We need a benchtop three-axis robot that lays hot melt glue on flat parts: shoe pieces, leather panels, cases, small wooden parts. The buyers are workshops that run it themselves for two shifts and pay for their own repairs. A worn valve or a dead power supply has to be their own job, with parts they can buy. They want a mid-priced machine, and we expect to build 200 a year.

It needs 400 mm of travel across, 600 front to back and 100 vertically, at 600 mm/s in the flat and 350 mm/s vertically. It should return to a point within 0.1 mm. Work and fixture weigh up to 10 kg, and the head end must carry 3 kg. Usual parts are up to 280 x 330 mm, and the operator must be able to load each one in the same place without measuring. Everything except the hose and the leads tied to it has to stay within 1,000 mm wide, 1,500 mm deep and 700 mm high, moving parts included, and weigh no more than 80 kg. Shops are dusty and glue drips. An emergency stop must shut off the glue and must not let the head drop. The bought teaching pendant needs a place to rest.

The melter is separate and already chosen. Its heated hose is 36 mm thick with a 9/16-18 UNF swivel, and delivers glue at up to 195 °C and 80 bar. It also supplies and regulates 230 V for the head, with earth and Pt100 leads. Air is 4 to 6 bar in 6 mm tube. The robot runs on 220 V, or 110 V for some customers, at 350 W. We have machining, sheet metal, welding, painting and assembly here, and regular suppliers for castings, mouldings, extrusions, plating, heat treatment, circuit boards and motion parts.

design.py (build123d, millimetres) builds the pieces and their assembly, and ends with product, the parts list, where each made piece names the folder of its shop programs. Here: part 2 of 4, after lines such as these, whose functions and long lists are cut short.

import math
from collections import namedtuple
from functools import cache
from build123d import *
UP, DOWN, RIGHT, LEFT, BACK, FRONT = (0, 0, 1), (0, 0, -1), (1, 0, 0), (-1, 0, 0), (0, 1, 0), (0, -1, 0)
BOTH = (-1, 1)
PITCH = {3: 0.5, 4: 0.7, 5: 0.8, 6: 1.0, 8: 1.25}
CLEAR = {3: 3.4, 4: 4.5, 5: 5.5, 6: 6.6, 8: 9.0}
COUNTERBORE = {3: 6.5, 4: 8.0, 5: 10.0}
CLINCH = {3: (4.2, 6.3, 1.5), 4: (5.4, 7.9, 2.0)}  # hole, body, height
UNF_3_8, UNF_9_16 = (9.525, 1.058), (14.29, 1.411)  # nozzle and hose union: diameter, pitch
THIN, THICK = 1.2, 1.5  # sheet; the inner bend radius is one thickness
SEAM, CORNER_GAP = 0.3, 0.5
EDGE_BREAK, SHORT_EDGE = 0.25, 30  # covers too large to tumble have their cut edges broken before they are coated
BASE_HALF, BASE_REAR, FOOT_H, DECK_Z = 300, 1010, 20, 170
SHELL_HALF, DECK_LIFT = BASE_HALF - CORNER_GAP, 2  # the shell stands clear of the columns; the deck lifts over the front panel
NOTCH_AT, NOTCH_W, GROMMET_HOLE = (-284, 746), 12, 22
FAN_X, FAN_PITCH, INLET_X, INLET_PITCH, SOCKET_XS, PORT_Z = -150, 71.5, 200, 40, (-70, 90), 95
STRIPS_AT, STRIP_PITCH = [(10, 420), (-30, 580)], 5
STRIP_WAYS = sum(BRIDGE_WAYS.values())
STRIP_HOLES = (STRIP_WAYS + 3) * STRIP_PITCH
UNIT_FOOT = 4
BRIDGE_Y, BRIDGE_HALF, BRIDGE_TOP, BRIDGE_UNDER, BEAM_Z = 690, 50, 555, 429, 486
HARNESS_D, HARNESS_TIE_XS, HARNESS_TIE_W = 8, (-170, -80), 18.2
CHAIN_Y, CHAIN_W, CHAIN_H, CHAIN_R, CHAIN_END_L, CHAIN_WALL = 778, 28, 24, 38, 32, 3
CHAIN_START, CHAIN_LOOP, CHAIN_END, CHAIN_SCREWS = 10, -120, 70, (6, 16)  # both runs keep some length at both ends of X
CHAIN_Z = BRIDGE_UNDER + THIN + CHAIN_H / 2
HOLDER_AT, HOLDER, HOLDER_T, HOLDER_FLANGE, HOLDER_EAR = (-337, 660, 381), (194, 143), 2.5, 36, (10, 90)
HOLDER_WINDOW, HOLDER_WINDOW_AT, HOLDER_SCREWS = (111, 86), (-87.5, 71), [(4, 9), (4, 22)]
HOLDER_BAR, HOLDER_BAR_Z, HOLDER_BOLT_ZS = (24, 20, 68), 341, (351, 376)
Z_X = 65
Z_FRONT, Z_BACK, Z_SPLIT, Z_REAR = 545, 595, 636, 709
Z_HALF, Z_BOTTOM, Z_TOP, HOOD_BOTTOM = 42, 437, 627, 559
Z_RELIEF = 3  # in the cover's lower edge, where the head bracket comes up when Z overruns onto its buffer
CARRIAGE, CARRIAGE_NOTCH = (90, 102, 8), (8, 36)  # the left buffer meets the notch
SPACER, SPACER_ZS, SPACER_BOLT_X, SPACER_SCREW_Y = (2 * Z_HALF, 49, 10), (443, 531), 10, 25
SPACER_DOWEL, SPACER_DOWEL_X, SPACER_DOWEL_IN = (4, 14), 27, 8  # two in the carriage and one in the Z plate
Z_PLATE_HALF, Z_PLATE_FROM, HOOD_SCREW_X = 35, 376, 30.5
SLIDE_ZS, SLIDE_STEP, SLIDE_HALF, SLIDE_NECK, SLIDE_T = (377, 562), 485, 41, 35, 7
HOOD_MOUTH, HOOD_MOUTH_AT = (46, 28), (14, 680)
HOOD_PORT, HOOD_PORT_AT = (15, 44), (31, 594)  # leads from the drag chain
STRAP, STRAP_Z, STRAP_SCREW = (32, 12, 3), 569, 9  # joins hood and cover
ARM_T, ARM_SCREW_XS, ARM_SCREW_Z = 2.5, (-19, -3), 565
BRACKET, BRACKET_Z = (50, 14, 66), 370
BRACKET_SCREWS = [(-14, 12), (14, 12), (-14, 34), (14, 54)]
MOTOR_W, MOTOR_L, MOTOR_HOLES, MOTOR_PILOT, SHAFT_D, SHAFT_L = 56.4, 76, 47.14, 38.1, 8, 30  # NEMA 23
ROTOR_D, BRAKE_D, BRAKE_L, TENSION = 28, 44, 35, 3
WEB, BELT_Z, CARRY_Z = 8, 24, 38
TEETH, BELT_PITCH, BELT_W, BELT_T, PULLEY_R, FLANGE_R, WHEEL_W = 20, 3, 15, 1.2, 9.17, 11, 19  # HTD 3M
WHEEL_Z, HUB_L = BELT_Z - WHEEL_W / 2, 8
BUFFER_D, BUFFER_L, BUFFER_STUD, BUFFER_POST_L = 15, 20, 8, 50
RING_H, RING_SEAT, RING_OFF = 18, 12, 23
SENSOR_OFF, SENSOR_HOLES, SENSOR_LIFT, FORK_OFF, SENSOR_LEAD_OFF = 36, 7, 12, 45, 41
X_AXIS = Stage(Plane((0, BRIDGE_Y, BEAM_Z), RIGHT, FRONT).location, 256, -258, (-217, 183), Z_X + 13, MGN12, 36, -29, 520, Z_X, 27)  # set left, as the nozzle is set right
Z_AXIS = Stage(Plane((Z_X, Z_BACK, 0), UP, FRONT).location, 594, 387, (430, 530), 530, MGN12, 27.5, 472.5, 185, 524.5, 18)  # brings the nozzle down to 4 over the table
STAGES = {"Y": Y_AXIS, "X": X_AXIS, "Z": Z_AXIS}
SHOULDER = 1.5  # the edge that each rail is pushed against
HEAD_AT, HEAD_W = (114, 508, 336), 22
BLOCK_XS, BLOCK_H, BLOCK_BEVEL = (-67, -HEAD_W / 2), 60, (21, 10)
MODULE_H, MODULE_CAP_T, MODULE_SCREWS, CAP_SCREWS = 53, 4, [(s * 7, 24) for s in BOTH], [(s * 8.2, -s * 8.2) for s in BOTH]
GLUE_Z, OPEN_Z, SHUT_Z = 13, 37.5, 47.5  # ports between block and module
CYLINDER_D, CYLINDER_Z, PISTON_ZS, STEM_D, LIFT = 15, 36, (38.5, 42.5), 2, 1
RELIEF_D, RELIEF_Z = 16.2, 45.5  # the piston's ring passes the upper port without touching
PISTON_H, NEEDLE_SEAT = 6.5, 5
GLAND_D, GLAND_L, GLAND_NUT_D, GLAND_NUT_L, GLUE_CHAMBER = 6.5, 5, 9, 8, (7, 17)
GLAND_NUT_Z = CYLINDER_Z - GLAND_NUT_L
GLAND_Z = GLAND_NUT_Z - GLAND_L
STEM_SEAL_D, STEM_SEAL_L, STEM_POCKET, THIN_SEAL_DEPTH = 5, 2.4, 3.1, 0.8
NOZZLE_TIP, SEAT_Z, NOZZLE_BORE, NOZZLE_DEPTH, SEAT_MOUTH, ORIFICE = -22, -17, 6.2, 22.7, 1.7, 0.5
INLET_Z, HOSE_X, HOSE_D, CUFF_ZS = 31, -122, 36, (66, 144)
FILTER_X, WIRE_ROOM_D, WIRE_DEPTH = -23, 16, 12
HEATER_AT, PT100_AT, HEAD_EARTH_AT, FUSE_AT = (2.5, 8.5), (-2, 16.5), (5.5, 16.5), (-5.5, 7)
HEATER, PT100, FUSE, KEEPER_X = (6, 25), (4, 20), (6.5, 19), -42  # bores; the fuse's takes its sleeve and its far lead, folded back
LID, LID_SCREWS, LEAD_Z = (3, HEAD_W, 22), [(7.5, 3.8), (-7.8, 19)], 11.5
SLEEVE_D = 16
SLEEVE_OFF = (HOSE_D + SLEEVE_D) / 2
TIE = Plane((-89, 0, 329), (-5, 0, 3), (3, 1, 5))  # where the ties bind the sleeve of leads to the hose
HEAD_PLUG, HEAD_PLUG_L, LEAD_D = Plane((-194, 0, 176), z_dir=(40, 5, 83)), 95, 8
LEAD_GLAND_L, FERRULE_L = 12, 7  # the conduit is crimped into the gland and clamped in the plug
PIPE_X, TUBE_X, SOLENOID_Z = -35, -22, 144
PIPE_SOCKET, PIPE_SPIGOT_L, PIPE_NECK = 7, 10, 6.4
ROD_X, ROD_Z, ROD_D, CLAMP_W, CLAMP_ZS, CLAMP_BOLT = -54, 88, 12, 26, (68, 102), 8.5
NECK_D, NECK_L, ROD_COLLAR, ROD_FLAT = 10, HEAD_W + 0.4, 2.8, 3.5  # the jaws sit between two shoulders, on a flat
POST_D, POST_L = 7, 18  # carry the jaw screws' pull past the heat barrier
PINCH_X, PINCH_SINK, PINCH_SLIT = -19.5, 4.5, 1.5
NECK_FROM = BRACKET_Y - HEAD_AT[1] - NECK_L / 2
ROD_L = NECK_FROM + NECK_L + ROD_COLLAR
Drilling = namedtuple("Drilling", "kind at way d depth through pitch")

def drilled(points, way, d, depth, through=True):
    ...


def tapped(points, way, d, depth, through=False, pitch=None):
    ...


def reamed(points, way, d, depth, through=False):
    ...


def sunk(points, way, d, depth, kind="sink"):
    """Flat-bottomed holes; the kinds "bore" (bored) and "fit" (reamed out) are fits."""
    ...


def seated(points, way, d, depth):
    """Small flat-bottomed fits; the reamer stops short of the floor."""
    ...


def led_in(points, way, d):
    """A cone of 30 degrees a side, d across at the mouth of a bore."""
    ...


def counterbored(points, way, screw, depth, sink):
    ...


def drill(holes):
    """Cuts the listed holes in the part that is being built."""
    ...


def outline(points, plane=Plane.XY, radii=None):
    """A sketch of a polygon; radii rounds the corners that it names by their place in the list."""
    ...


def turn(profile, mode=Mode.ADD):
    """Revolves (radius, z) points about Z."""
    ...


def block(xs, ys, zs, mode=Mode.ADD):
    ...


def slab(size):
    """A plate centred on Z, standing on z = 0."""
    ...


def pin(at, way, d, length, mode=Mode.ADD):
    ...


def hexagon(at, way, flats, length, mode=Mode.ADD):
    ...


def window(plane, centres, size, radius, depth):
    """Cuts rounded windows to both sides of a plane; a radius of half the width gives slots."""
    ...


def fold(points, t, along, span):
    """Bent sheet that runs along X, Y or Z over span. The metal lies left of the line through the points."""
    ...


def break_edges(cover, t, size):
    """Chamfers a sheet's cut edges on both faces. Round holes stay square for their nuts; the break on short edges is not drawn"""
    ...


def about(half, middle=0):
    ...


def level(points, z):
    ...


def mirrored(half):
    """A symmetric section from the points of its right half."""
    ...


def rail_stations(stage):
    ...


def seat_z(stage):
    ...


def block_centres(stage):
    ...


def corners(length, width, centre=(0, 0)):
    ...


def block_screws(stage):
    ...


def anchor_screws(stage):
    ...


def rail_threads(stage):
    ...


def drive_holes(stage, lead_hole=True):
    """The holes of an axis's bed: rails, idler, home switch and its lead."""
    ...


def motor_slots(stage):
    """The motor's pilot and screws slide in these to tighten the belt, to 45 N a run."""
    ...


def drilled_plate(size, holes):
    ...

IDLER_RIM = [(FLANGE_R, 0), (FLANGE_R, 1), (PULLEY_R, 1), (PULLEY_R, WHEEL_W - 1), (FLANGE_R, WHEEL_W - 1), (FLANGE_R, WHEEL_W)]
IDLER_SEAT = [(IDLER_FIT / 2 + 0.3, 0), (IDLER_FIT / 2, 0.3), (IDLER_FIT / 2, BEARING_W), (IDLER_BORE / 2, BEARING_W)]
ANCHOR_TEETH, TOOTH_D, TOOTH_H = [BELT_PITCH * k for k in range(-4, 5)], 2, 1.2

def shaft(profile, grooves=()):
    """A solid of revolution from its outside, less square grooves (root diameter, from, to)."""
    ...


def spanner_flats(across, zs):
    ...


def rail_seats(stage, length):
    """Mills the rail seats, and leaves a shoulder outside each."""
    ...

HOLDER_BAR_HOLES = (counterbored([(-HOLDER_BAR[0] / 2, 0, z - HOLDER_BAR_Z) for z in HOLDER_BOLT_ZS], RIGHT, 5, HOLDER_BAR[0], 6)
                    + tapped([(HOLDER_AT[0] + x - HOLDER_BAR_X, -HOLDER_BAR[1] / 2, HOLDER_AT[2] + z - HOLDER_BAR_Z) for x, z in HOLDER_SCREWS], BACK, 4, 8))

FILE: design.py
def make_holder():
    """The dark frame for a pendant or controller."""
    with BuildPart() as holder:
        fold([(HOLDER_FLANGE, HOLDER[1]), (0, HOLDER[1]), (0, 0)], HOLDER_T, "X", (-HOLDER[0], -5))
        block((-5, 0), (0, HOLDER_T), (0, HOLDER[1] - 3 * HOLDER_T))
        block((0, HOLDER_EAR[0]), (0, HOLDER_T), (0, HOLDER_EAR[1]))
        window(Plane.XZ, [HOLDER_WINDOW_AT], HOLDER_WINDOW, 2, 2 * HOLDER_T)
        drill(drilled([(x, 0, z) for x, z in HOLDER_SCREWS], BACK, CLEAR[4], HOLDER_T))
    return holder.part


def make_holder_bar():
    return drilled_plate(HOLDER_BAR, HOLDER_BAR_HOLES)


# ================================================================ X carriage and Z unit
SPACER_BOLTS = [(s * SPACER_BOLT_X, z) for z in SPACER_ZS for s in BOTH]
CARRIAGE_DOWELS = [(s * SPACER_DOWEL_X, z) for z in SPACER_ZS for s in BOTH]
Z_RINGS = [(end + s * RING_OFF, 0) for s, end in zip(BOTH, Z_AXIS.ends)]
CARRIAGE_HOLES = (counterbored(level(block_screws(X_AXIS), CARRIAGE[2]), DOWN, 3, CARRIAGE[2], 3.2) + counterbored(level(anchor_screws(X_AXIS), CARRIAGE[2]), DOWN, 4, CARRIAGE[2], 4.5)
                  + tapped([(x, z - BEAM_Z, CARRIAGE[2]) for x, z in SPACER_BOLTS], DOWN, 5, CARRIAGE[2], True)
                  + reamed([(x, z - BEAM_Z, CARRIAGE[2]) for x, z in CARRIAGE_DOWELS], DOWN, SPACER_DOWEL[0] + 0.03, CARRIAGE[2], True))
SPACER_HOLES = (drilled([(s * SPACER_BOLT_X, -SPACER[1] / 2, SPACER[2] / 2) for s in BOTH], BACK, CLEAR[5], SPACER[1])
                + reamed([(s * SPACER_DOWEL_X, SPACER[1] / 2, SPACER[2] / 2) for s in BOTH], FRONT, SPACER_DOWEL[0], SPACER_DOWEL_IN + 1)
                + reamed([(0, -SPACER[1] / 2, SPACER[2] / 2)], BACK, SPACER_DOWEL[0], SPACER_DOWEL_IN + 1)
                + [h for s in BOTH for h in tapped([(s * Z_HALF, SPACER_SCREW_Y - SPACER[1] / 2, SPACER[2] / 2)], (-s, 0, 0), 4, 8)])
Z_PLATE_TOP, Z_RIB_TOP, Z_RIB_INSIDE, Z_RIB = Z_TOP - THIN, Z_AXIS.rail_mid + Z_AXIS.rail_l / 2, 19, seat_z(Z_AXIS) + SHOULDER
Z_PLATE_HOLES = (drive_holes(Z_AXIS, lead_hole=False) + counterbored([(z, x, WEB) for x, z in SPACER_BOLTS], DOWN, 5, WEB, 4.5)
                 + reamed([(z, 0, 0) for z in SPACER_ZS], UP, SPACER_DOWEL[0] + 0.03, WEB, True) + tapped(level(Z_RINGS, 0), UP, 5, WEB, True)
                 + tapped([(Z_PLATE_TOP, s * HOOD_SCREW_X, WEB / 2) for s in BOTH], LEFT, 3, 8))
SLIDE_HOLES = (drilled(level(block_screws(Z_AXIS), SLIDE_T), DOWN, CLEAR[3], SLIDE_T) + drilled(level(anchor_screws(Z_AXIS), SLIDE_T), DOWN, CLEAR[4], SLIDE_T)
               + tapped([(BRACKET_Z + z - Z_AXIS.carriage, -x, SLIDE_T) for x, z in BRACKET_SCREWS], DOWN, 5, SLIDE_T, True))
ROD_SEAT = (HEAD_AT[0] + ROD_X - Z_X, -BRACKET[1] / 2, HEAD_AT[2] + ROD_Z - BRACKET_Z)
PINCH_AT = (PINCH_X, 0, BRACKET[2])
BRACKET_HOLES = (drilled([(x, -BRACKET[1] / 2, z) for x, z in BRACKET_SCREWS], BACK, CLEAR[5], BRACKET[1]) + reamed([ROD_SEAT], BACK, ROD_D, BRACKET[1], True)
                 + sunk([PINCH_AT], DOWN, COUNTERBORE[4], PINCH_SINK) + sunk([PINCH_AT], DOWN, CLEAR[4], BRACKET[2] - ROD_SEAT[2]) + tapped([PINCH_AT], DOWN, 4, 22))


def make_x_carriage():
    with BuildPart() as carriage:
        slab(CARRIAGE)
        window(Plane.XY, [(-CARRIAGE[0] / 2, 0)], (2 * CARRIAGE_NOTCH[0], CARRIAGE_NOTCH[1]), 7, CARRIAGE[2])
        drill(CARRIAGE_HOLES)
    return carriage.part


def make_carriage_arm():
    return drilled_plate(SPACER, SPACER_HOLES)


def make_z_plate():
    with BuildPart() as plate:
        block((Z_PLATE_FROM, Z_PLATE_TOP), about(Z_PLATE_HALF), (0, WEB))
        for s in BOTH:
            block((Z_PLATE_FROM, Z_RIB_TOP), (s * Z_RIB_INSIDE, s * Z_PLATE_HALF), (WEB, Z_RIB))
        rail_seats(Z_AXIS, (Z_PLATE_FROM, Z_RIB_TOP))
        motor_slots(Z_AXIS)
        drill(Z_PLATE_HOLES)
    return plate.part


def make_z_slide():
    low, step, high = (z - Z_AXIS.carriage for z in (SLIDE_ZS[0], SLIDE_STEP, SLIDE_ZS[1]))
    side = [(low, SLIDE_NECK), (step - 10, SLIDE_NECK), (step, SLIDE_HALF), (high, SLIDE_HALF)]
    with BuildPart() as slide:
        extrude(outline([*[(x, -y) for x, y in side], *side[::-1]], radii={1: 10, 6: 10}), SLIDE_T)
        drill(SLIDE_HOLES)
    return slide.part


def make_z_cover(edge_break=EDGE_BREAK):
    half = Z_HALF + THIN
    with BuildPart() as cover:
        fold([(-half, Z_SPLIT), (-half, Z_FRONT), (half, Z_FRONT), (half, Z_SPLIT)], THIN, "Z", (Z_BOTTOM, Z_PLATE_TOP - 0.1))
        block(about(half), (Z_FRONT, Z_BACK), (Z_BOTTOM, Z_BOTTOM + Z_RELIEF), Mode.SUBTRACT)
        drill(drilled([(-half, Z_BACK + SPACER_SCREW_Y, z) for z in SPACER_ZS], RIGHT, CLEAR[4], 2 * half))
        drill(drilled([(-half, Z_SPLIT - STRAP_SCREW, STRAP_Z)], RIGHT, CLEAR[3], 2 * half))
        break_edges(cover, THIN, edge_break)
    return cover.part


def make_z_hood():
    """The lid of the Z cover, which reaches back over the beam to house the motor."""
    half, eaves = Z_HALF + THIN, Z_TOP - 3 * THIN
    with BuildPart() as hood:
        extrude(outline([(-half, Z_SPLIT - THIN), (-half, Z_FRONT), (half, Z_FRONT), (half, Z_SPLIT - THIN)], Plane.XY.offset(Z_PLATE_TOP), {1: 2 * THIN, 2: 2 * THIN}), THIN)
        fold([(Z_REAR, HOOD_BOTTOM), (Z_REAR, Z_TOP), (Z_BACK, Z_TOP)], THIN, "X", about(half - 3 * THIN))
        fold([(half, HOOD_BOTTOM), (half, Z_TOP), (-half, Z_TOP), (-half, HOOD_BOTTOM)], THIN, "Y", (Z_SPLIT + SEAM, Z_REAR - 3 * THIN))
        block(about(Z_HALF - CORNER_GAP), (Z_REAR - THIN, Z_REAR), (HOOD_BOTTOM, eaves))
        for s in BOTH:
            block((s * Z_HALF, s * half), (Z_SPLIT + SEAM, Z_REAR), (HOOD_BOTTOM, eaves))
        window(Plane.XY.offset(Z_TOP), [HOOD_MOUTH_AT], HOOD_MOUTH, 8, 2 * THIN)
        window(Plane.XZ.offset(-Z_REAR), [HOOD_PORT_AT], HOOD_PORT, 5, 2 * THIN)
        drill(drilled([(-half, Z_SPLIT + STRAP_SCREW, STRAP_Z)], RIGHT, CLEAR[3], 2 * half))
        drill(drilled([(s * HOOD_SCREW_X, Z_BACK - WEB / 2, Z_TOP) for s in BOTH], DOWN, CLEAR[3], THIN)
              + drilled([(x, Z_REAR, ARM_SCREW_Z) for x in ARM_SCREW_XS], FRONT, CLINCH[3][0], THIN))
    return hood.part


CHAIN_TOP = CHAIN_Z + 2 * CHAIN_R + CHAIN_H / 2
STRAP_HOLES = tapped([(x, 0, STRAP[2]) for x in about(STRAP_SCREW)], DOWN, 3, STRAP[2], True)


def make_hood_strap():
    return drilled_plate(STRAP, STRAP_HOLES)


def make_chain_arm():
    near, far = about(CHAIN_W / 2 + 1, CHAIN_Y)
    with BuildPart() as arm:
        fold([(far, CHAIN_TOP + ARM_T), (near, CHAIN_TOP + ARM_T), (near, ARM_SCREW_Z + 14), (Z_REAR, ARM_SCREW_Z + 14), (Z_REAR, HOOD_BOTTOM + 1)], ARM_T, "X",
             (CHAIN_END - Z_X - 30, CHAIN_END - Z_X + 2))
        drill(drilled([(x, Z_REAR, ARM_SCREW_Z) for x in ARM_SCREW_XS], BACK, CLEAR[3], ARM_T) + drilled([(x, near, ARM_SCREW_Z) for x in ARM_SCREW_XS], FRONT, 8, ARM_T)
              + drilled([(CHAIN_END - Z_X - x, CHAIN_Y, CHAIN_TOP) for x in CHAIN_SCREWS], UP, CLINCH[3][0], ARM_T))
    return arm.part


def make_head_bracket():
    """Its slit eye is drawn shut on the rod, and holds 10 N m against the hose's 2.4."""
    with BuildPart() as bracket:
        slab(BRACKET)
        drill(BRACKET_HOLES)
        block((-BRACKET[0] / 2, ROD_SEAT[0]), about(BRACKET[1] / 2), about(PINCH_SLIT / 2, ROD_SEAT[2]), Mode.SUBTRACT)
    return bracket.part


# ================================================================ glue head
BLOCK_OUTLINE = [(BLOCK_XS[0], 0), (BLOCK_XS[1], 0), (BLOCK_XS[1], BLOCK_H), (BLOCK_XS[0] + BLOCK_BEVEL[0], BLOCK_H), (BLOCK_XS[0], BLOCK_H - BLOCK_BEVEL[1])]
CLAMP_BOLTS = [(x, 0) for x in about(CLAMP_BOLT, ROD_X)]
FILTER_TOP, SEAL_D, SEAL_DEPTH = 25, 13.8, 1.2  # the O-rings of the glue ports lie outside their threads
WIRE_FLOOR, POST_Z = BLOCK_XS[0] + WIRE_DEPTH, CLAMP_ZS[0] - POST_L
WIRE_POCKETS = sunk([(BLOCK_XS[0], 0, LEAD_Z)], RIGHT, WIRE_ROOM_D, WIRE_DEPTH) + sunk([(BLOCK_XS[0], *at) for at in (HEAD_EARTH_AT, FUSE_AT)], RIGHT, 8, WIRE_DEPTH)
KEEPER_TIPS = [(KEEPER_X, y + d / 2, z) for (y, z), (d, _) in ((HEATER_AT, HEATER), (PT100_AT, PT100))]  # set screws from the rear
PIPE_SCREW_Z = BLOCK_H - PIPE_SPIGOT_L / 2
BLOCK_HOLES = (
    tapped([(BLOCK_XS[0], 0, INLET_Z)], RIGHT, 10, 9, pitch=1) + drilled([(BLOCK_XS[0], 0, INLET_Z)], RIGHT, 4, FILTER_X - BLOCK_XS[0] + 2, False)  # glue in
    + sunk([(BLOCK_XS[0], 0, INLET_Z)], RIGHT, SEAL_D, SEAL_DEPTH)
    + sunk([(FILTER_X, 0, 0)], UP, SEAL_D, SEAL_DEPTH) + tapped([(FILTER_X, 0, 0)], UP, 10, 9, pitch=1) + sunk([(FILTER_X, 0, 0)], UP, 8, FILTER_TOP)  # filter
    + drilled([(FILTER_X, 0, 0)], UP, 3.5, INLET_Z, False) + drilled([(BLOCK_XS[1], 0, GLUE_Z)], LEFT, 3, BLOCK_XS[1] - FILTER_X, False)  # glue out
    + sunk([(PIPE_X, 0, BLOCK_H)], DOWN, PIPE_SOCKET, PIPE_SPIGOT_L + SEAL_DEPTH) + drilled([(PIPE_X, 0, BLOCK_H)], DOWN, 3, BLOCK_H - OPEN_Z + 1.2, False)  # air to open
    + drilled([(BLOCK_XS[1], 0, OPEN_Z)], LEFT, 2.2, BLOCK_XS[1] - PIPE_X, False)
    + tapped([(TUBE_X, 0, BLOCK_H)], DOWN, 5, 6) + drilled([(TUBE_X, 0, BLOCK_H)], DOWN, 3, BLOCK_H - SHUT_Z + 1.2, False)  # air to shut
    + drilled([(BLOCK_XS[1], 0, SHUT_Z)], LEFT, 2.2, BLOCK_XS[1] - TUBE_X, False)
    + seated([(BLOCK_XS[0], *HEATER_AT)], RIGHT, HEATER[0], WIRE_DEPTH + HEATER[1] + 0.5)  # H7 for a 6 mm cartridge heater, over its whole length
    + [h for at, (d, deep) in ((PT100_AT, PT100), (FUSE_AT, FUSE)) for h in sunk([(BLOCK_XS[0], *at)], RIGHT, d, WIRE_DEPTH + deep)]
    + [h for x, y, z in KEEPER_TIPS for h in tapped([(x, HEAD_W / 2, z)], FRONT, 3, HEAD_W / 2 - y + 1)]
    + tapped([(PIPE_X, HEAD_W / 2, PIPE_SCREW_Z)], FRONT, 4, 8.5) + tapped([(WIRE_FLOOR, *HEAD_EARTH_AT)], RIGHT, 3, 6)
    + tapped([(BLOCK_XS[0], y, z) for y, z in LID_SCREWS], RIGHT, 3, 6) + tapped([(BLOCK_XS[1], y, z) for y, z in MODULE_SCREWS], LEFT, 4, 9)
    + sunk(level(CLAMP_BOLTS, BLOCK_H), DOWN, POST_D + 0.2, BLOCK_H - POST_Z) + tapped(level(CLAMP_BOLTS, BLOCK_H), DOWN, 4, 19))
MODULE_TOP = [(0, 0, MODULE_H)]
MODULE_HOLES = (
    sunk(MODULE_TOP, DOWN, 18.6, THIN_SEAL_DEPTH) + sunk(MODULE_TOP, DOWN, RELIEF_D, MODULE_H - RELIEF_Z, "bore")
    + led_in([(0, 0, RELIEF_Z)], DOWN, CYLINDER_D + 0.9) + sunk(MODULE_TOP, DOWN, CYLINDER_D, MODULE_H - CYLINDER_Z, "bore")
    + tapped([(0, 0, CYLINDER_Z)], DOWN, 10, 4.5, pitch=1) + sunk(MODULE_TOP, DOWN, GLAND_NUT_D, MODULE_H - GLAND_NUT_Z + THIN_SEAL_DEPTH, "bore")
    + seated(MODULE_TOP, DOWN, GLAND_D, MODULE_H - GLAND_Z) + led_in([(0, 0, GLAND_Z)], DOWN, STEM_SEAL_D + 0.5)
    + seated(MODULE_TOP, DOWN, STEM_SEAL_D, MODULE_H - GLAND_Z + STEM_POCKET) + drilled(MODULE_TOP, DOWN, 3.5, MODULE_H - GLUE_CHAMBER[1])  # a drift pushes seal and gland out
    + sunk([(0, 0, 0)], UP, SEAL_D, SEAL_DEPTH) + tapped([(0, 0, 0)], UP, UNF_3_8[0], 8, pitch=UNF_3_8[1]) + sunk([(0, 0, 0)], UP, *GLUE_CHAMBER)
    + sunk([(-HEAD_W / 2, 0, z) for z in (GLUE_Z, OPEN_Z, SHUT_Z)], RIGHT, 7, SEAL_DEPTH) + drilled([(-HEAD_W / 2, 0, GLUE_Z)], RIGHT, 3, 8)
    + drilled([(-HEAD_W / 2, 0, z) for z in (OPEN_Z, SHUT_Z)], RIGHT, 2.2, 5) + drilled([(HEAD_W / 2, 0, GLAND_Z + GLAND_L / 2)], LEFT, 1.6, 8.5)  # the last is the weep hole
    + drilled([(HEAD_W / 2, y, z) for y, z in MODULE_SCREWS], LEFT, CLEAR[4], HEAD_W) + tapped(level(CAP_SCREWS, MODULE_H), DOWN, 3, 6))
MODULE_CAP_SPIGOT = (RELIEF_D - 0.06, 2)
# The spring gives 45 N shut and 54 N open (41 and 49 when hot). Glue at 80 bar lifts the open needle with 26 N and the seals drag with 9,
# so the valve shuts without air. Air at 4 bar gives 69 N either way.
SPRING_D, SPRING_WIRE, SPRING_COILS, SPRING_FREE, SPRING_L = 13.5, 1.5, 3, 15.8, MODULE_H - PISTON_ZS[1]
MODULE_CAP_HOLES = (drilled(level(CAP_SCREWS, MODULE_CAP_T), DOWN, CLEAR[3], MODULE_CAP_T) + tapped([(0, 0, MODULE_CAP_T)], DOWN, 4, MODULE_CAP_T, True)
                    + sunk([(0, 0, -MODULE_CAP_SPIGOT[1])], UP, SPRING_D + 0.5, MODULE_CAP_SPIGOT[1]))
LID_HOLES = drilled([(-LID[0] / 2, y, z) for y, z in LID_SCREWS], RIGHT, CLEAR[3], LID[0]) + tapped([(-LID[0] / 2, 0, LEAD_Z)], RIGHT, 8, LID[0], True, 1)

# The needle's 60 degree point shuts on a lapped cone of the same angle in the hardened nozzle
NEEDLE_R = (STEM_D + 0.02) / 2  # h5 on this size, in the piston's H6 hole: the brass still grips it when hot
POINT_Z = [SEAT_Z + (r - SEAT_MOUTH / 2) / math.tan(math.radians(30)) for r in (0.4, NEEDLE_R)]
PISTON_R = CYLINDER_D / 2 - 0.05
NEEDLE_TOP, PISTON_T = PISTON_ZS[0] + NEEDLE_SEAT, PISTON_ZS[1] - PISTON_ZS[0]
NEEDLE_PROFILE = [(0.4, POINT_Z[0]), (NEEDLE_R, POINT_Z[1]), (NEEDLE_R, NEEDLE_TOP - 1), (NEEDLE_R - 0.3, NEEDLE_TOP)]
PISTON_PROFILE = [(PISTON_R - 0.3, 0), (PISTON_R, 0.3), (PISTON_R, PISTON_T - 0.3), (PISTON_R - 0.3, PISTON_T), (3, PISTON_T), (3, PISTON_H - 0.3), (2.7, PISTON_H)]
PISTON_GROOVES = [(12.5, *about(1, PISTON_T / 2))]
# The needle is pressed home on the floor of this hole, so the fit carries only the drag of its seals.
PISTON_HOLES = seated([(0, 0, 0)], UP, STEM_D, NEEDLE_SEAT)
# The gland slips in, guides the needle and backs both stem seals; the nut holds it down on its step and houses the upper seal.
GLAND_R = (GLAND_D - 0.04) / 2
GLAND_PROFILE = [(GLAND_R - 0.2, 0), (GLAND_R - 0.2, 0.5), (GLAND_R, 0.8), (GLAND_R, GLAND_L)]
GLAND_GROOVES = [(5.2, *about(0.75, GLAND_L / 2))]  # with the cross hole, it drains the room between the two seals
GLAND_HOLES = reamed([(0, 0, 0)], UP, STEM_D + 0.06, GLAND_L, True) + drilled([(GLAND_D / 2, 0, GLAND_L / 2)], LEFT, 1, 2.5)
NOSE_R = (GLAND_NUT_D - 0.05) / 2
GLAND_NUT_PROFILE = [(NOSE_R - 0.3, 0), (NOSE_R, 0.3), (NOSE_R, 4), (5, 4), (5, GLAND_NUT_L - 0.7), (4.3, GLAND_NUT_L)]
GLAND_NUT_GROOVES, GLAND_NUT_SLOT = [(8.5, 2, 4)], (1.5, 1.2)
GLAND_NUT_HOLES = drilled([(0, 0, 0)], UP, 2.5, GLAND_NUT_L) + seated([(0, 0, 0)], UP, STEM_SEAL_D, STEM_POCKET) + led_in([(0, 0, 0)], UP, STEM_SEAL_D + 0.5)
NOZZLE_FLATS, NOZZLE_HEX = 13, (-9, -2)
NOZZLE_PROFILE = [(0.9, NOZZLE_TIP), (4.5, SEAT_Z), (4.5, NOZZLE_HEX[0] - 1), (5.5, NOZZLE_HEX[0]), (8, NOZZLE_HEX[0]), (8, 0), (UNF_3_8[0] / 2, 0), (UNF_3_8[0] / 2, 6.2), (4, 7)]
NOZZLE_RELIEF = (8, 1.1, 2)  # root diameter, height and width; it is round, for the quench
NOZZLE_HOLES = (drilled([(0, 0, 7)], DOWN, NOZZLE_BORE, NOZZLE_DEPTH, False)  # its pointed floor leads the needle to the seat
                + led_in([(0, 0, SEAT_Z)], DOWN, SEAT_MOUTH) + drilled([(0, 0, NOZZLE_TIP)], UP, ORIFICE, 4.2))
PLUG_FLATS, PLUG_HEAD = 13, (-4, 0)
SCREEN_Z, SCREEN_THREAD = 8, 5  # the screen screws onto the plug, and comes out with it
PLUG_PROFILE = [(7.7, PLUG_HEAD[0]), (8, PLUG_HEAD[0] + 0.3), (8, 0), (5, 0), (5, SCREEN_Z - 0.7), (4.3, SCREEN_Z), (2, SCREEN_Z),
                (2, SCREEN_Z + SCREEN_THREAD - 0.5), (1.5, SCREEN_Z + SCREEN_THREAD)]
PLUG_GROOVES = [(8.5, 0, 2), (3, SCREEN_Z, SCREEN_Z + 1.5)]
# The pipe is screwed tight into the solenoid valve first; its plain foot and the air tube then go straight down into the block together.
PIPE_L, PIPE_BORE, PIPE_FOOT_R = SOLENOID_Z - BLOCK_H, 3, (PIPE_SOCKET - 0.06) / 2
PIPE_PROFILE = [(PIPE_FOOT_R - 0.3, -PIPE_SPIGOT_L), (PIPE_FOOT_R, 0.5 - PIPE_SPIGOT_L), (PIPE_FOOT_R, 0), (5, 0), (5, PIPE_L), (4, PIPE_L), (4, PIPE_L + 6.3), (3.3, PIPE_L + 7)]
PIPE_GROOVES = [(PIPE_NECK, *about(2, -PIPE_SPIGOT_L / 2)), (6.7, PIPE_L, PIPE_L + 2)]
PIPE_FLATS, PIPE_FLAT_ZS = 8, (PIPE_L - 9, PIPE_L - 3)
ROD_PROFILE = [(ROD_D / 2 - 0.5, -BRACKET[1]), (ROD_D / 2, 0.8 - BRACKET[1]), (ROD_D / 2, ROD_L - 0.5), (ROD_D / 2 - 0.5, ROD_L)]
ROD_GROOVES = [(NECK_D, NECK_FROM, NECK_FROM + NECK_L)]
BARRIER_TOP = CLAMP_ZS[0] - 0.3  # room to grow when hot
BARRIER_HOLES = drilled(level(CLAMP_BOLTS, BARRIER_TOP), DOWN, POST_D + 0.2, POST_L)
CLAMP_GAP, JAW_GROOVE = 0.5, NECK_D + 0.2


def make_heated_block():
    with BuildPart() as body:
        extrude(outline(BLOCK_OUTLINE, Plane.XZ), HEAD_W / 2, both=True)
        drill(WIRE_POCKETS + BLOCK_HOLES)
    return body.part


def make_wiring_lid():
    return drilled_plate(LID, LID_HOLES)


def make_module_body():
    return drilled_plate((HEAD_W, HEAD_W, MODULE_H), MODULE_HOLES)


def make_module_cap():
    with BuildPart() as cap:
        slab((HEAD_W, HEAD_W, MODULE_CAP_T))
        pin((0, 0, 0), DOWN, *MODULE_CAP_SPIGOT)
        chamfer(cap.edges().sort_by(Axis.Z)[0], 0.3)
        drill(MODULE_CAP_HOLES)
    return cap.part


def make_needle():
    with BuildPart() as needle:
        shaft(NEEDLE_PROFILE)
    return needle.part


def make_piston():
    with BuildPart() as piston:
        shaft(PISTON_PROFILE, PISTON_GROOVES)
        drill(PISTON_HOLES)
    return piston.part


def make_valve_spring():
    with BuildPart() as spring:
        pin((0, 0, 0), UP, SPRING_D, SPRING_L)
        Hole(SPRING_D / 2 - SPRING_WIRE)
    return spring.part


def make_gland():
    with BuildPart() as gland:
        shaft(GLAND_PROFILE, GLAND_GROOVES)
        drill(GLAND_HOLES)
    return gland.part


def make_gland_nut():
    with BuildPart() as nut:
        shaft(GLAND_NUT_PROFILE, GLAND_NUT_GROOVES)
        block(about(GLAND_NUT_D), about(GLAND_NUT_SLOT[0] / 2), (GLAND_NUT_L - GLAND_NUT_SLOT[1], GLAND_NUT_L), Mode.SUBTRACT)
        drill(GLAND_NUT_HOLES)
    return nut.part


def make_nozzle():
    root, z, wide = NOZZLE_RELIEF
    with BuildPart() as nozzle:
        shaft(NOZZLE_PROFILE)
        with Locations((0, 0, z)):
            Torus((root + wide) / 2, wide / 2, mode=Mode.SUBTRACT)
        spanner_flats(NOZZLE_FLATS, NOZZLE_HEX)
        drill(NOZZLE_HOLES)
    return nozzle.part


def make_filter_plug():
    with BuildPart() as plug:
        shaft(PLUG_PROFILE, PLUG_GROOVES)
        spanner_flats(PLUG_FLATS, (PLUG_HEAD[0], -1))
    return plug.part


def make_air_pipe():
    with BuildPart() as pipe:
        shaft(PIPE_PROFILE, PIPE_GROOVES)
        spanner_flats(PIPE_FLATS, PIPE_FLAT_ZS)
        Hole(PIPE_BORE / 2)
    return pipe.part


def make_head_rod():
    with BuildPart() as rod:
        shaft(ROD_PROFILE, ROD_GROOVES)
        block(about(ROD_D), (ROD_FLAT, ROD_D), (NECK_FROM, ROD_L), Mode.SUBTRACT)
    return rod.part


def make_heat_barrier():
    left, right = about(CLAMP_W / 2, ROD_X)
    with BuildPart() as barrier:
        extrude(outline([BLOCK_OUTLINE[4], BLOCK_OUTLINE[3], (right, BLOCK_H), (right, BARRIER_TOP), (left, BARRIER_TOP)], Plane.XZ), HEAD_W / 2, both=True)
        drill(BARRIER_HOLES)
    return barrier.part


def jaw_holes(height):
    return drilled([(x, 0, height) for x in about(CLAMP_BOLT)], DOWN, CLEAR[4], height - CLAMP_GAP)


def clamp_jaw(height, on_flat=False):
    """Half of the split clamp; the rod's axis is Y."""
    with BuildPart() as jaw:
        block(about(CLAMP_W / 2), about(HEAD_W / 2), (CLAMP_GAP, height))
        if on_flat:
            block(about(JAW_GROOVE / 2), about(HEAD_W / 2), (0, ROD_FLAT), Mode.SUBTRACT)
        else:
            pin((0, -HEAD_W / 2, 0), BACK, NECK_D, HEAD_W, Mode.SUBTRACT)
        drill(jaw_holes(height))
    return jaw.part


def make_lower_jaw():
    return clamp_jaw(ROD_Z - CLAMP_ZS[0])


def make_upper_jaw():
    return clamp_jaw(CLAMP_ZS[1] - ROD_Z, on_flat=True)


# ================================================================ standard parts
HEADS = {"ISO4762": {3: (5.5, 3), 4: (7, 4), 5: (8.5, 5), 8: (13, 8)}, "ISO7380": {3: (5.7, 1.65), 4: (7.6, 2.2), 5: (9.5, 2.75), 6: (10.5, 3.3)}, "ISO10642": {4: (8, 2.48)}}


@cache
def make_screw(standard, d, length):
    with BuildPart() as screw:
        shank = [(0.38 * d, -length), (d / 2, 0.12 * d - length), (d / 2, 0)]
        if standard == "ISO4026":
            shaft(shank)
            hexagon((0, 0, 0), DOWN, d / 2, 2)
        elif standard == "ISO10642":  # countersunk: z = 0 is the top of the head, which counts in the length
            across, high = HEADS[standard][d]
            shaft([*shank[:2], (d / 2, -high), (across / 2, (across - d) / 2 - high), (across / 2, 0)])
            hexagon((0, 0, 0), DOWN, 0.62 * d, 0.4 * d, Mode.SUBTRACT)
        else:
            across, high = HEADS[standard][d]
            if standard == "ISO4762":
                shaft([*shank, (across / 2, 0), (across / 2, 0.9 * high), (0.45 * across, high)])
            else:
                with BuildSketch(Plane.XZ):
                    with BuildLine():
                        Polyline((0.4 * d, high), (0, high), (0, -length), *shank, (across / 2, 0), (across / 2, 0.15 * high))
                        RadiusArc((across / 2, 0.15 * high), (0.4 * d, high), -0.6 * across)
                    make_face()
                revolve()
            hexagon((0, 0, high), DOWN, (0.78 if standard == "ISO4762" else 0.62) * d, 0.55 * high)
    return screw.part


def make_ring(bore, outside, length):
    with BuildPart() as ring:
        pin((0, 0, 0), UP, outside, length)
        Hole(bore / 2)
    return ring.part


def make_nut(d, flats, high):
    with BuildPart() as nut:
        hexagon((0, 0, 0), UP, flats, high)
        Hole(d / 2)
    return nut.part


def make_turned(profile, bore=0):
    with BuildPart() as part:
        shaft(profile)
        if bore:
            Hole(bore / 2)
    return part.part


def make_dowel(d, length):
    return make_turned([(0.4 * d, 0), (d / 2, 0.1 * d), (d / 2, length - 0.1 * d), (0.4 * d, length)])


def make_clinch_nut(d):
    hole, body, high = CLINCH[d]
    return make_turned([(hole / 2, -0.9), (hole / 2, 0), (body / 2, 0), (body / 2, high)], d)


def make_o_ring(bore, cord):
    with BuildPart() as ring:
        Torus((bore + cord) / 2, cord / 2)
    return ring.part

def make_stem_seal():  # its heel lies on z = 0; the spring between its lips is not drawn
    middle = (STEM_D + STEM_SEAL_D) / 4
    with BuildPart() as seal:
        add(make_ring(STEM_D, STEM_SEAL_D, STEM_SEAL_L))
        turn([(middle - 0.2, 1), (middle + 0.2, 1), (middle + 0.35, STEM_SEAL_L), (middle - 0.35, STEM_SEAL_L)], Mode.SUBTRACT)
    return seal.part


def make_circlip():
    with BuildPart() as clip:
        add(make_ring(5, 11, 0.7))
        block((0, 6), about(2.05), (0, 0.7), Mode.SUBTRACT)
    return clip.part


def make_grommet():
    r = GROMMET_HOLE / 2
    return make_turned([(r + 2, -1.5), (r + 2, 0), (r, 0), (r, THIN), (r + 1.5, THIN), (r + 1, THIN + 1)], 19)


def make_notch_trim():
    """Rubber channel in the deck's notch, which is open toward -x."""
    deep = SHELL_HALF + NOTCH_AT[0]
    with BuildPart() as trim:
        for grow, z, high, mode in ((0, 0, THICK, Mode.ADD), (1.2, -0.8, 0.8, Mode.ADD), (1.2, THICK, 0.8, Mode.ADD), (-1, -0.8, THICK + 1.6, Mode.SUBTRACT)):
            with BuildSketch(Plane.XY.offset(z)):
                Circle(NOTCH_W / 2 + grow)
                Rectangle(deep, NOTCH_W + 2 * grow, align=(Align.MAX, Align.CENTER))
            extrude(amount=high, mode=mode)
    return trim.part


def make_edge_trim(size, radius):
    """Rubber channel round a window in thin sheet, which lies on z = 0."""
    with BuildPart() as trim:
        for grow, z, high, mode in ((0, 0, THIN, Mode.ADD), (1.2, -0.8, 0.8, Mode.ADD), (1.2, THIN, 0.8, Mode.ADD), (-1, -0.8, THIN + 1.6, Mode.SUBTRACT)):
            with BuildSketch(Plane.XY.offset(z)):
                RectangleRounded(size[0] + 2 * grow, size[1] + 2 * grow, radius + grow)
            extrude(amount=high, mode=mode)
    return trim.part


def make_harness_tie():
    with BuildPart() as tie:
        with BuildSketch(Plane.YZ), Locations((0, (THIN + HARNESS_D) / 2)):
            RectangleRounded(HARNESS_TIE_W + 1, THIN + HARNESS_D + 2, 2.5)
            RectangleRounded(HARNESS_TIE_W - 1, THIN + HARNESS_D, 1.5, mode=Mode.SUBTRACT)
        extrude(amount=1.25, both=True)
    return tie.part


def make_buffer():
    return make_turned([(1.6, -BUFFER_STUD), (2, 0.4 - BUFFER_STUD), (2, 0), (BUFFER_D / 2, 0), (BUFFER_D / 2, BUFFER_L - 1), (BUFFER_D / 2 - 1, BUFFER_L)])


POST_THREADS = tapped([(0, 0, BUFFER_POST_L)], DOWN, 4, BUFFER_STUD + 2)


def make_buffer_post():
    with BuildPart() as post:
        hexagon((0, 0, 0), UP, 10, BUFFER_POST_L)
        pin((0, 0, 0), DOWN, 4, BUFFER_STUD)
        drill(POST_THREADS)
    return post.part


def make_buffer_ring():
    with BuildPart() as ring:
        add(make_ring(5.2, BUFFER_D, RING_H))
        pin((0, 0, RING_SEAT), UP, 9, RING_H, Mode.SUBTRACT)
    return ring.part


def make_foot():
    return make_turned([(17, -FOOT_H), (20, 3 - FOOT_H), (20, 0), (4, 0), (4, 14.4), (3.4, 15)])


# ================================================================ bought motion parts
def rail_section(rail, play=0.0):
    w, h = rail.w / 2 + play, rail.h
    return mirrored([(w, 0), (w, 0.55 * h), (w - 1, 0.68 * h), (w, 0.81 * h), (w, h + play)])


def make_rail(stage):
    rail = stage.rail
    with BuildPart() as bar:
        extrude(outline(rail_section(rail), Plane.YZ), stage.rail_l / 2, both=True)
        if rail.tap:
            drill(rail_threads(stage))
        else:
            with Locations(*[(x, 0, rail.h) for x in rail_stations(stage)]):
                CounterBoreHole(rail.screw / 2 + 0.25, 0.75 * rail.screw + 0.75, rail.sink)
    return bar.part


def guide_holes(rail):
    return [Drilling("tap", p, DOWN, rail.screw, rail.screw + 1, True, PITCH[rail.screw]) for p in level(corners(*rail.holes), rail.top)]


def make_guide_block(rail):
    with BuildPart() as carriage:
        block(about(0.33 * rail.block_l), about(rail.block_w / 2), (rail.gap, rail.top))
        block(about(rail.block_l / 2), about(rail.block_w / 2 - 0.5), (rail.gap, rail.top - 0.5))  # end caps with their wipers
        extrude(outline(rail_section(rail, 0.03), Plane.YZ), rail.block_l, both=True, mode=Mode.SUBTRACT)
        drill(guide_holes(rail))
    return carriage.part


MOTOR_THREADS = tapped(level(corners(MOTOR_HOLES, MOTOR_HOLES), 0), DOWN, 4, 10, True)
MOTOR_SOCKET, BRAKE_SOCKET, SHAFT_FLAT = (0, -33, -66), (-12, -29, -MOTOR_L - 16), 3.5


def make_stepper():
    with BuildPart() as motor:
        for (z0, z1), corner in (((-12, 0), 2), ((12 - MOTOR_L, -12), 7), ((-MOTOR_L, 12 - MOTOR_L), 4)):
            with BuildSketch(Plane.XY.offset(z0)) as bell:
                Rectangle(MOTOR_W, MOTOR_W)
                chamfer(bell.vertices(), corner)
            extrude(amount=z1 - z0)
        pin((0, 0, 0), UP, MOTOR_PILOT, 1.6)
        block(about(8), (MOTOR_SOCKET[1] - 3.5, -MOTOR_W / 2), (MOTOR_SOCKET[2], MOTOR_SOCKET[2] + 12))
        pin((0, 0, 1.6), DOWN, SHAFT_D + 0.06, MOTOR_L - 4, Mode.SUBTRACT)
        pin((0, 0, -12), DOWN, ROTOR_D + 0.6, MOTOR_L - 24, Mode.SUBTRACT)
        drill(MOTOR_THREADS)
    return motor.part


def make_rotor():
    with BuildPart() as rotor:
        shaft([(SHAFT_D / 2, 5.7 - MOTOR_L), (SHAFT_D / 2, SHAFT_L - 0.4), (SHAFT_D / 2 - 0.4, SHAFT_L)])
        pin((0, 0, -13), DOWN, ROTOR_D, MOTOR_L - 26)
        block((SHAFT_FLAT, SHAFT_D), about(SHAFT_D), (5, SHAFT_L), Mode.SUBTRACT)
    return rotor.part


def make_brake():
    x, y, z = BRAKE_SOCKET
    with BuildPart() as brake:
        pin((0, 0, -MOTOR_L), DOWN, BRAKE_D, BRAKE_L)
        chamfer(brake.edges().sort_by(Axis.Z)[0], 2)
        block(about(4, x), (y - 3, -15), (z, z + 10))
    return brake.part


PULLEY_SCREW_Z = WHEEL_Z - HUB_L / 2
PULLEY_THREADS = tapped([(9, 0, PULLEY_SCREW_Z)], LEFT, 4, 5.6, True)


def wheel_teeth(z):
    with BuildSketch(Plane.XY.offset(z + 1), mode=Mode.PRIVATE) as gaps:
        with PolarLocations(PULLEY_R - TOOTH_H + TOOTH_D / 2, TEETH):
            Circle(TOOTH_D / 2)
    extrude(gaps.sketch, WHEEL_W - 2, mode=Mode.SUBTRACT)


def make_pulley():
    with BuildPart() as pulley:
        shaft([(9, WHEEL_Z - HUB_L), (9, WHEEL_Z), *[(r, WHEEL_Z + z) for r, z in IDLER_RIM]])
        wheel_teeth(WHEEL_Z)
        Hole(SHAFT_D / 2)
        drill(PULLEY_THREADS)
    return pulley.part


def make_idler():
    with BuildPart() as idler:
        turn([*IDLER_RIM, *[(r, WHEEL_W - z) for r, z in IDLER_SEAT], *IDLER_SEAT[::-1]])
        wheel_teeth(0)
    return idler.part


def make_belt(stage):
    with BuildPart() as belt:
        with BuildSketch():
            SlotCenterToCenter(stage.motor - stage.idler, 2 * (PULLEY_R + BELT_T))
            SlotCenterToCenter(stage.motor - stage.idler, 2 * PULLEY_R, mode=Mode.SUBTRACT)
        extrude(amount=BELT_W / 2, both=True)
    return belt.part


def make_home_switch():
    fork = about(3, FORK_OFF - SENSOR_OFF)
    with BuildPart() as switch:
        block((-3, fork[1]), about(6.8), (0, 3))
        block(fork, about(6.8), (0, 15.5))
        block(fork, about(2.5), (6.5, 15.5), Mode.SUBTRACT)
        drill(drilled([(0, y, 0) for y in about(SENSOR_HOLES / 2)], UP, 3.2, 3))
    return switch.part


def make_chain_end():
    """The drag chain's open end bracket with its first link; the mouth is at x = 0."""
    inside = about(CHAIN_W / 2 - CHAIN_WALL)
    with BuildPart() as end:
        block((-CHAIN_END_L, 0), about(CHAIN_W / 2), about(CHAIN_H / 2))
        fillet(end.faces().sort_by(Axis.X)[0].edges().filter_by(Axis.Y), 2)
        block((-CHAIN_END_L, 0), inside, about(CHAIN_H / 2 - CHAIN_WALL), Mode.SUBTRACT)
        block((10 - CHAIN_END_L, 0), inside, (0, CHAIN_H / 2), Mode.SUBTRACT)
        drill(drilled([(-x, 0, -CHAIN_H / 2) for x in CHAIN_SCREWS], UP, CLEAR[3], CHAIN_WALL)
              + [h for s in BOTH for h in sunk([(8 - CHAIN_END_L, s * CHAIN_W / 2, 0)], (0, -s, 0), 8, 1)])
    return end.part


# ================================================================ bought electrics
SUPPLY_THREADS = tapped(level(corners(50, 150), 0), UP, 4, 5, True)  # LRS-350: screws may enter its floor by 3 at most
SUPPLY_TERMINAL, DRIVER_TERMINAL, RELAY_H, STRIP_H, BUTTON_L, INLET_L, SOCKET_L = (-100, 18), (42, 24), 57, 20, 48, 55, 16
RELAY_POLES, FUSE_HOLDER_H = ("drive", "brake", "pump", "hold", "coil"), 22
HARNESS_PLUG, STRIP_ROW = (STRIP_WAYS // 2 * STRIP_PITCH - 0.6, 11, 10), 6
FAN_FILTER, FAN_FILTER_LID = (84, 84, 3), (82, 7)


def make_power_supply():
    with BuildPart() as supply:
        slab((115, 215, 30))
        block(about(56), (-107.5, -92), (8, 30), Mode.SUBTRACT)
        block(about(44), about(6, SUPPLY_TERMINAL[0]), (8, SUPPLY_TERMINAL[1]))
        window(Plane.XY.offset(30), [(8 * k, 50) for k in range(-3, 4)], (4, 50), 2, 2)
        drill(SUPPLY_THREADS)
    return supply.part


def make_driver():
    with BuildPart() as driver:
        slab((75.5, 118, UNIT_FOOT))
        slab((75.5, 100, 34))
        for ys in ((-44, -12), (0, 38)):
            block(about(5, DRIVER_TERMINAL[0]), ys, (10, DRIVER_TERMINAL[1]))
        drill(drilled([(0, s * 56, 0) for s in BOTH], UP, CLEAR[4], UNIT_FOOT))
    return driver.part


def make_relay():
    with BuildPart() as relay:
        slab((68, 33, UNIT_FOOT))
        slab((45, 58, RELAY_H))
        drill(drilled([(s * 30, 0, 0) for s in BOTH], UP, CLEAR[4], UNIT_FOOT))
    return relay.part


def make_fuse_holder():
    with BuildPart() as holder:
        slab((54, 16, UNIT_FOOT))
        slab((34, 16, FUSE_HOLDER_H))
        slab((19, 5, FUSE_HOLDER_H + 6))
        drill(drilled([(s * 22, 0, 0) for s in BOTH], UP, CLEAR[4], UNIT_FOOT))
    return holder.part


def way_x(k):
    return (k - (STRIP_WAYS - 1) / 2) * STRIP_PITCH


def make_terminal_strip():
    with BuildPart() as strip:
        slab((STRIP_HOLES + 10, 24, UNIT_FOOT))
        with Locations(*[(way_x(k), 0) for k in range(STRIP_WAYS)]):
            slab((STRIP_PITCH - 0.6, 24, STRIP_H))
        drill(drilled([(x, 0, 0) for x in about(STRIP_HOLES / 2)], UP, CLEAR[4], UNIT_FOOT))
    return strip.part


def make_harness_plug():  # its pins and coding are not drawn
    with BuildPart() as plug:
        slab(HARNESS_PLUG)
        chamfer(plug.faces().sort_by(Axis.Z)[-1].edges().filter_by(Axis.Y), 5)
    return plug.part


def make_mains_inlet():  # IEC 60320 C14
    with BuildPart() as inlet:
        slab((48, 58, 3))
        block(about(13.5), about(23.5), (-INLET_L, 0))
        extrude(outline([(-12, -20), (12, -20), (12, -9), (7, -4), (-7, -4), (-12, -9)], Plane.XY.offset(3)), -16, mode=Mode.SUBTRACT)
        for x, y in ((-7, -14), (0, -10), (7, -14)):
            block(about(1, x), about(2, y), (-13, 0))
        block(about(10), (10, 21), (3, 6))  # switch
        block(about(11), (-1, 6), (3, 4))  # fuse drawer
        drill(drilled([(x, 0, 0) for x in about(INLET_PITCH / 2)], UP, CLEAR[3], 3))
    return inlet.part


def make_fan():
    with BuildPart() as fan:
        slab((80, 80, 25))
        fillet(fan.edges().filter_by(Axis.Z), 4)
        Hole(38)
        pin((0, 0, 0), UP, 32, 25)
        for size in ((78, 4, 3), (4, 78, 3)):
            slab(size)
        with Locations(*[Rot(0, 0, a) * Location((25, 0, 14), (40, 0, 0)) for a in range(0, 360, 72)]):
            Box(22, 18, 1.2)
        drill(drilled(level(corners(FAN_PITCH, FAN_PITCH), 0), UP, CLEAR[4], 25))
    return fan.part


def make_fan_filter():
    """Its mat, drawn solid, lies under a round lid that snaps off between the fan's screws."""
    with BuildPart() as guard:
        slab(FAN_FILTER)
        fillet(guard.edges().filter_by(Axis.Z), 4)
        pin((0, 0, FAN_FILTER[2]), UP, *FAN_FILTER_LID)
        window(Plane.XY.offset(FAN_FILTER[2] + FAN_FILTER_LID[1]), [(0, 12 * k) for k in range(-2, 3)], (56, 5), 2.5, 2)
        drill(drilled(level(corners(FAN_PITCH, FAN_PITCH), 0), UP, CLEAR[4], FAN_FILTER[2]))
    return guard.part


def make_socket():
    with BuildPart() as socket:
        shaft([(6, -SOCKET_L), (6, -10), (8, -10), (8, 0), (9.5, 0), (9.5, 2), (8, 2), (8, 8)])
        pin((0, 0, 8), DOWN, 12.5, 7, Mode.SUBTRACT)
        block(about(1), (5, 7), (1, 8))
    return socket.part


def make_button_body():
    with BuildPart() as button:
        shaft([(10, -BUTTON_L), (10, -14), (11, -14), (11, 0), (14.5, 0), (14.5, 10), (13.5, 12)])
        pin((0, 0, 12), DOWN, 20, 8, Mode.SUBTRACT)
    return button.part


def make_stop_mushroom():
    with BuildPart() as cap:
        shaft([(10, 4), (10, 15), (19, 19), (20, 20), (20, 27), (18, 30), (12, 31.5)])
        with Locations((0, 0, 24)), PolarLocations(20.6, 24):
            Cylinder(1.2, 14, mode=Mode.SUBTRACT)
        with BuildSketch(Plane.XY.offset(30.2)):  # three sunk arcs show the way that it twists free
            for start in range(0, 360, 120):
                SlotArc(Edge.make_circle(13, start_angle=start, end_angle=start + 90), 2)
        extrude(amount=2, mode=Mode.SUBTRACT)
    return cap.part


def make_ring_lug():
    with BuildPart() as lug:
        add(make_ring(4.3, 8, 0.8))
        block((-16, -3), about(2), (0, 0.8))
        block((-16, -8), about(2), (0, 4))
    return lug.part


# ================================================================ bought parts of the head, in the head's frame
SOLENOID_XS, SOLENOID_H, COIL_XS, SOLENOID_PORTS = (-49, -17), 28, (-77, -49), (-40, -26)
SOLENOID_THREADS = (tapped([(PIPE_X, 0, SOLENOID_Z)], UP, 8, 9, True, 1) + tapped([(TUBE_X, 0, SOLENOID_Z)], UP, 5, 6, True)
                    + tapped([(x, 0, SOLENOID_Z + SOLENOID_H) for x in SOLENOID_PORTS], DOWN, 5, 6, True))
UNION_ZS, FITTING_L, TUBE_SEAT = (INLET_Z + 11, INLET_Z + 21), 15, 4


def make_solenoid_valve():
    top = SOLENOID_Z + SOLENOID_H
    with BuildPart() as valve:
        block(SOLENOID_XS, about(10), (SOLENOID_Z, top))
        drill(SOLENOID_THREADS + sunk([(-43, -10, top - 6), (-30, -10, SOLENOID_Z + 4), (-20, -10, top - 6)], BACK, 3.5, 2))
        for x0, x1 in zip((PIPE_X, TUBE_X), SOLENOID_PORTS):  # drawn at rest, without its spool: the supply shuts the needle and the other side is vented
            pin((x0, 0, SOLENOID_Z), UP, 3, 15, Mode.SUBTRACT)
            pin((x1, 0, top), DOWN, 3, 15, Mode.SUBTRACT)
            block((x1, x0), about(1.2), about(1.2, SOLENOID_Z + 14), Mode.SUBTRACT)
    return valve.part


def make_solenoid_coil():
    with BuildPart() as coil:
        block(COIL_XS, about(11), (SOLENOID_Z + 2, SOLENOID_Z + SOLENOID_H + 1))
        chamfer(coil.faces().sort_by(Axis.X)[0].edges(), 4)
    return coil.part


def make_push_in_fitting(collet=True):
    with BuildPart() as fitting:
        shaft([(2.5, -4), (2.5, 0), (4.5, 0), (4.5, 4), (5, 4), (5, FITTING_L - 3)])
        hexagon((0, 0, 0), UP, 10, 4)
        pin((0, 0, TUBE_SEAT), UP, 6, FITTING_L, Mode.SUBTRACT)
        Hole(1.25)
        if collet:
            add(Pos(0, 0, FITTING_L - 3) * make_release_ring(), mode=Mode.SUBTRACT)
    return fitting.part


def make_release_ring():
    return make_turned([(4.1, -4), (4.1, -2), (3.6, -2), (3.6, 0), (6, 0), (6, 3)], 6)


def make_silencer():
    with BuildPart() as silencer:
        shaft([(2.5, -4), (2.5, 0), (3.9, 0), (3.9, 4), (3.2, 17)])
        hexagon((0, 0, 0), UP, 8, 4)
        Hole(1.1)
    return silencer.part


def make_filter_screen():
    with BuildPart() as screen:
        add(make_ring(5, 6, FILTER_TOP - SCREEN_Z))
        add(make_ring(4, 6, SCREEN_THREAD))
        for plane in (Plane.XZ, Plane.YZ):
            window(plane, [(0, 11)], (2, 10), 1, 4)
    return screen.part


def make_hose_elbow():
    face = BLOCK_XS[0]
    with BuildPart() as elbow:
        pin((face + 7, 0, INLET_Z), LEFT, 10, face + 7 - HOSE_X)
        pin((face, 0, INLET_Z), LEFT, 16.5, 1.5)
        hexagon((face, 0, INLET_Z), LEFT, 14, 9)
        hexagon((face - 13, 0, INLET_Z), LEFT, 17, 16)
        pin((face - 29, 0, INLET_Z), LEFT, 13, 13)
        block(about(8, HOSE_X), about(8), about(8, INLET_Z))
        pin((HOSE_X, 0, INLET_Z), UP, UNF_9_16[0], UNION_ZS[1] - INLET_Z)
        pin((face + 7, 0, INLET_Z), LEFT, 5, face + 7 - HOSE_X, Mode.SUBTRACT)
        pin((HOSE_X, 0, INLET_Z - 3), UP, 6, 30, Mode.SUBTRACT)
    return elbow.part


def make_hose_nut():
    with BuildPart() as nut:
        hexagon((0, 0, UNION_ZS[0]), UP, 19, 14)
        pin((0, 0, UNION_ZS[1]), UP, 14, CUFF_ZS[0] - UNION_ZS[1])
        pin((0, 0, UNION_ZS[0]), UP, UNF_9_16[0], UNION_ZS[1] - UNION_ZS[0], Mode.SUBTRACT)
        Hole(3)
    return nut.part


def make_hose_cuff():
    low, high = CUFF_ZS
    return make_turned([(HOSE_D / 2 - 4, low), (HOSE_D / 2 + 1, low + 4), (HOSE_D / 2 + 1, high)], 6)


def make_cartridge(bore, length):
    return make_turned([(bore / 2 - 0.02, 0), (bore / 2 - 0.02, length)])


def make_head_earth_tag():  # its barrel stands up beside the screw
    with BuildPart() as tag:
        add(make_ring(3.2, 7, 0.8))
        block((3, 5.5), about(1.2), (0, 0.8))
        pin((5.5, 0, 0), UP, 3, 6)
    return tag.part


def make_lead_gland():
    with BuildPart() as gland:
        shaft([(4, -LID[0]), (4, 0), (4.8, 0), (4.8, LEAD_GLAND_L)])
        hexagon((0, 0, 0), UP, 10, 4)
        pin((0, 0, LEAD_GLAND_L), DOWN, LEAD_D, FERRULE_L, Mode.SUBTRACT)
        Hole(3)
    return gland.part


HOSE_TOP, SLEEVE_TOP, PLUG_TAIL = TIE.from_local_coords((0, 0, 5)), TIE.from_local_coords((SLEEVE_OFF, 0, 5)), HEAD_PLUG.from_local_coords((0, 0, HEAD_PLUG_L))


def swept(d, bore, points, ways, straights=(0, 10)):
    """A tube along a spline, with straight lengths at its start and end."""
    first, last = Vector(points[0]) + Vector(ways[0]) * straights[0], Vector(points[-1]) - Vector(ways[1]) * straights[1]
    with BuildPart() as tube:
        with BuildLine() as path:
            if straights[0]:
                Line(points[0], first)
            Spline(first, *points[1:-1], last, tangents=ways)
            Line(last, points[-1])
        with BuildSketch(Plane(points[0], z_dir=ways[0])):
            Circle(d / 2)
            Circle(bore / 2, mode=Mode.SUBTRACT)
        sweep(path=path.wire())
    return tube.part


def make_hose_end():
    return swept(HOSE_D, 6, [(HOSE_X, 0, CUFF_ZS[1]), (-118, -3, 245), HOSE_TOP], (UP, TIE.z_dir))


def make_sleeve_end():
    return swept(SLEEVE_D, 12, [PLUG_TAIL, SLEEVE_TOP], (HEAD_PLUG.z_dir, TIE.z_dir))


def make_lead_conduit():
    end = (BLOCK_XS[0] - LID[0] - LEAD_GLAND_L + FERRULE_L, 0, LEAD_Z)
    return swept(LEAD_D, 6, [HEAD_PLUG.from_local_coords((0, 0, FERRULE_L)), (-205, 0, 112), (-178, 0, 50), (-131, 0, 19), end], (-HEAD_PLUG.z_dir, RIGHT), [FERRULE_L + 1] * 2)


def make_head_plug():
    with BuildPart() as plug:
        shaft([(7, 0), (10.5, 1), (10.5, 9), (9, 10), (12, 22), (12, 40), (16, 42), (16, 58), (13.5, 60), (13.5, 74), (9, 86), (8, HEAD_PLUG_L)])
        with Locations((0, 0, 50)), PolarLocations(16, 8):
            Box(3, 3, 14)
        block(about(12.5), about(3.5), (1, 9))  # cable clamp, with its two screws
        for s in BOTH:
            pin((s * 9.5, 0, 5), FRONT, 4.5, 7)
        for z in (26, 31, 36):
            pin((0, 0, z), UP, 25.5, 2)
        pin((0, 0, 0), UP, LEAD_D, FERRULE_L, Mode.SUBTRACT)
    return plug.part


def make_hose_tie():
    """Round the hose, whose axis is Z, and the sleeve of leads beside it."""
    with BuildPart() as tie:
        for grow, mode in ((1.2, Mode.ADD), (0, Mode.SUBTRACT)):
            big, small = HOSE_D / 2 + grow, SLEEVE_D / 2 + grow
            lean = math.asin((big - small) / SLEEVE_OFF)
            a, b = (big * math.sin(lean), big * math.cos(lean)), (SLEEVE_OFF + small * math.sin(lean), small * math.cos(lean))
            with BuildSketch():
                with BuildLine():
                    ThreePointArc(a, (-big, 0), (a[0], -a[1]))
                    Line((a[0], -a[1]), (b[0], -b[1]))
                    ThreePointArc((b[0], -b[1]), (SLEEVE_OFF + small, 0), b)
                    Line(b, a)
                make_face()
            extrude(amount=1.25, both=True, mode=mode)
        block((SLEEVE_OFF + SLEEVE_D / 2 + 0.5, SLEEVE_OFF + SLEEVE_D / 2 + 5), about(2.3), about(2.3))
    return tie.part


# ================================================================ assembly
def facing(points, way=UP, frame=Location()):
    """Places whose z looks along way."""
    return [frame * Plane(p, z_dir=way).location for p in points]


def on_stages(points, way=UP):
    """The same places on the Y, X and Z axis, in that order."""
    return [place for stage in STAGES.values() for place in facing(points(stage), way, stage.frame)]


def carried(stage):
    return stage.frame * Pos(stage.carriage, 0, CARRY_Z)


def guide_places(stage):
    return [stage.frame * Pos(stage.carriage + x, y, seat_z(stage)) for x, y in block_centres(stage)]
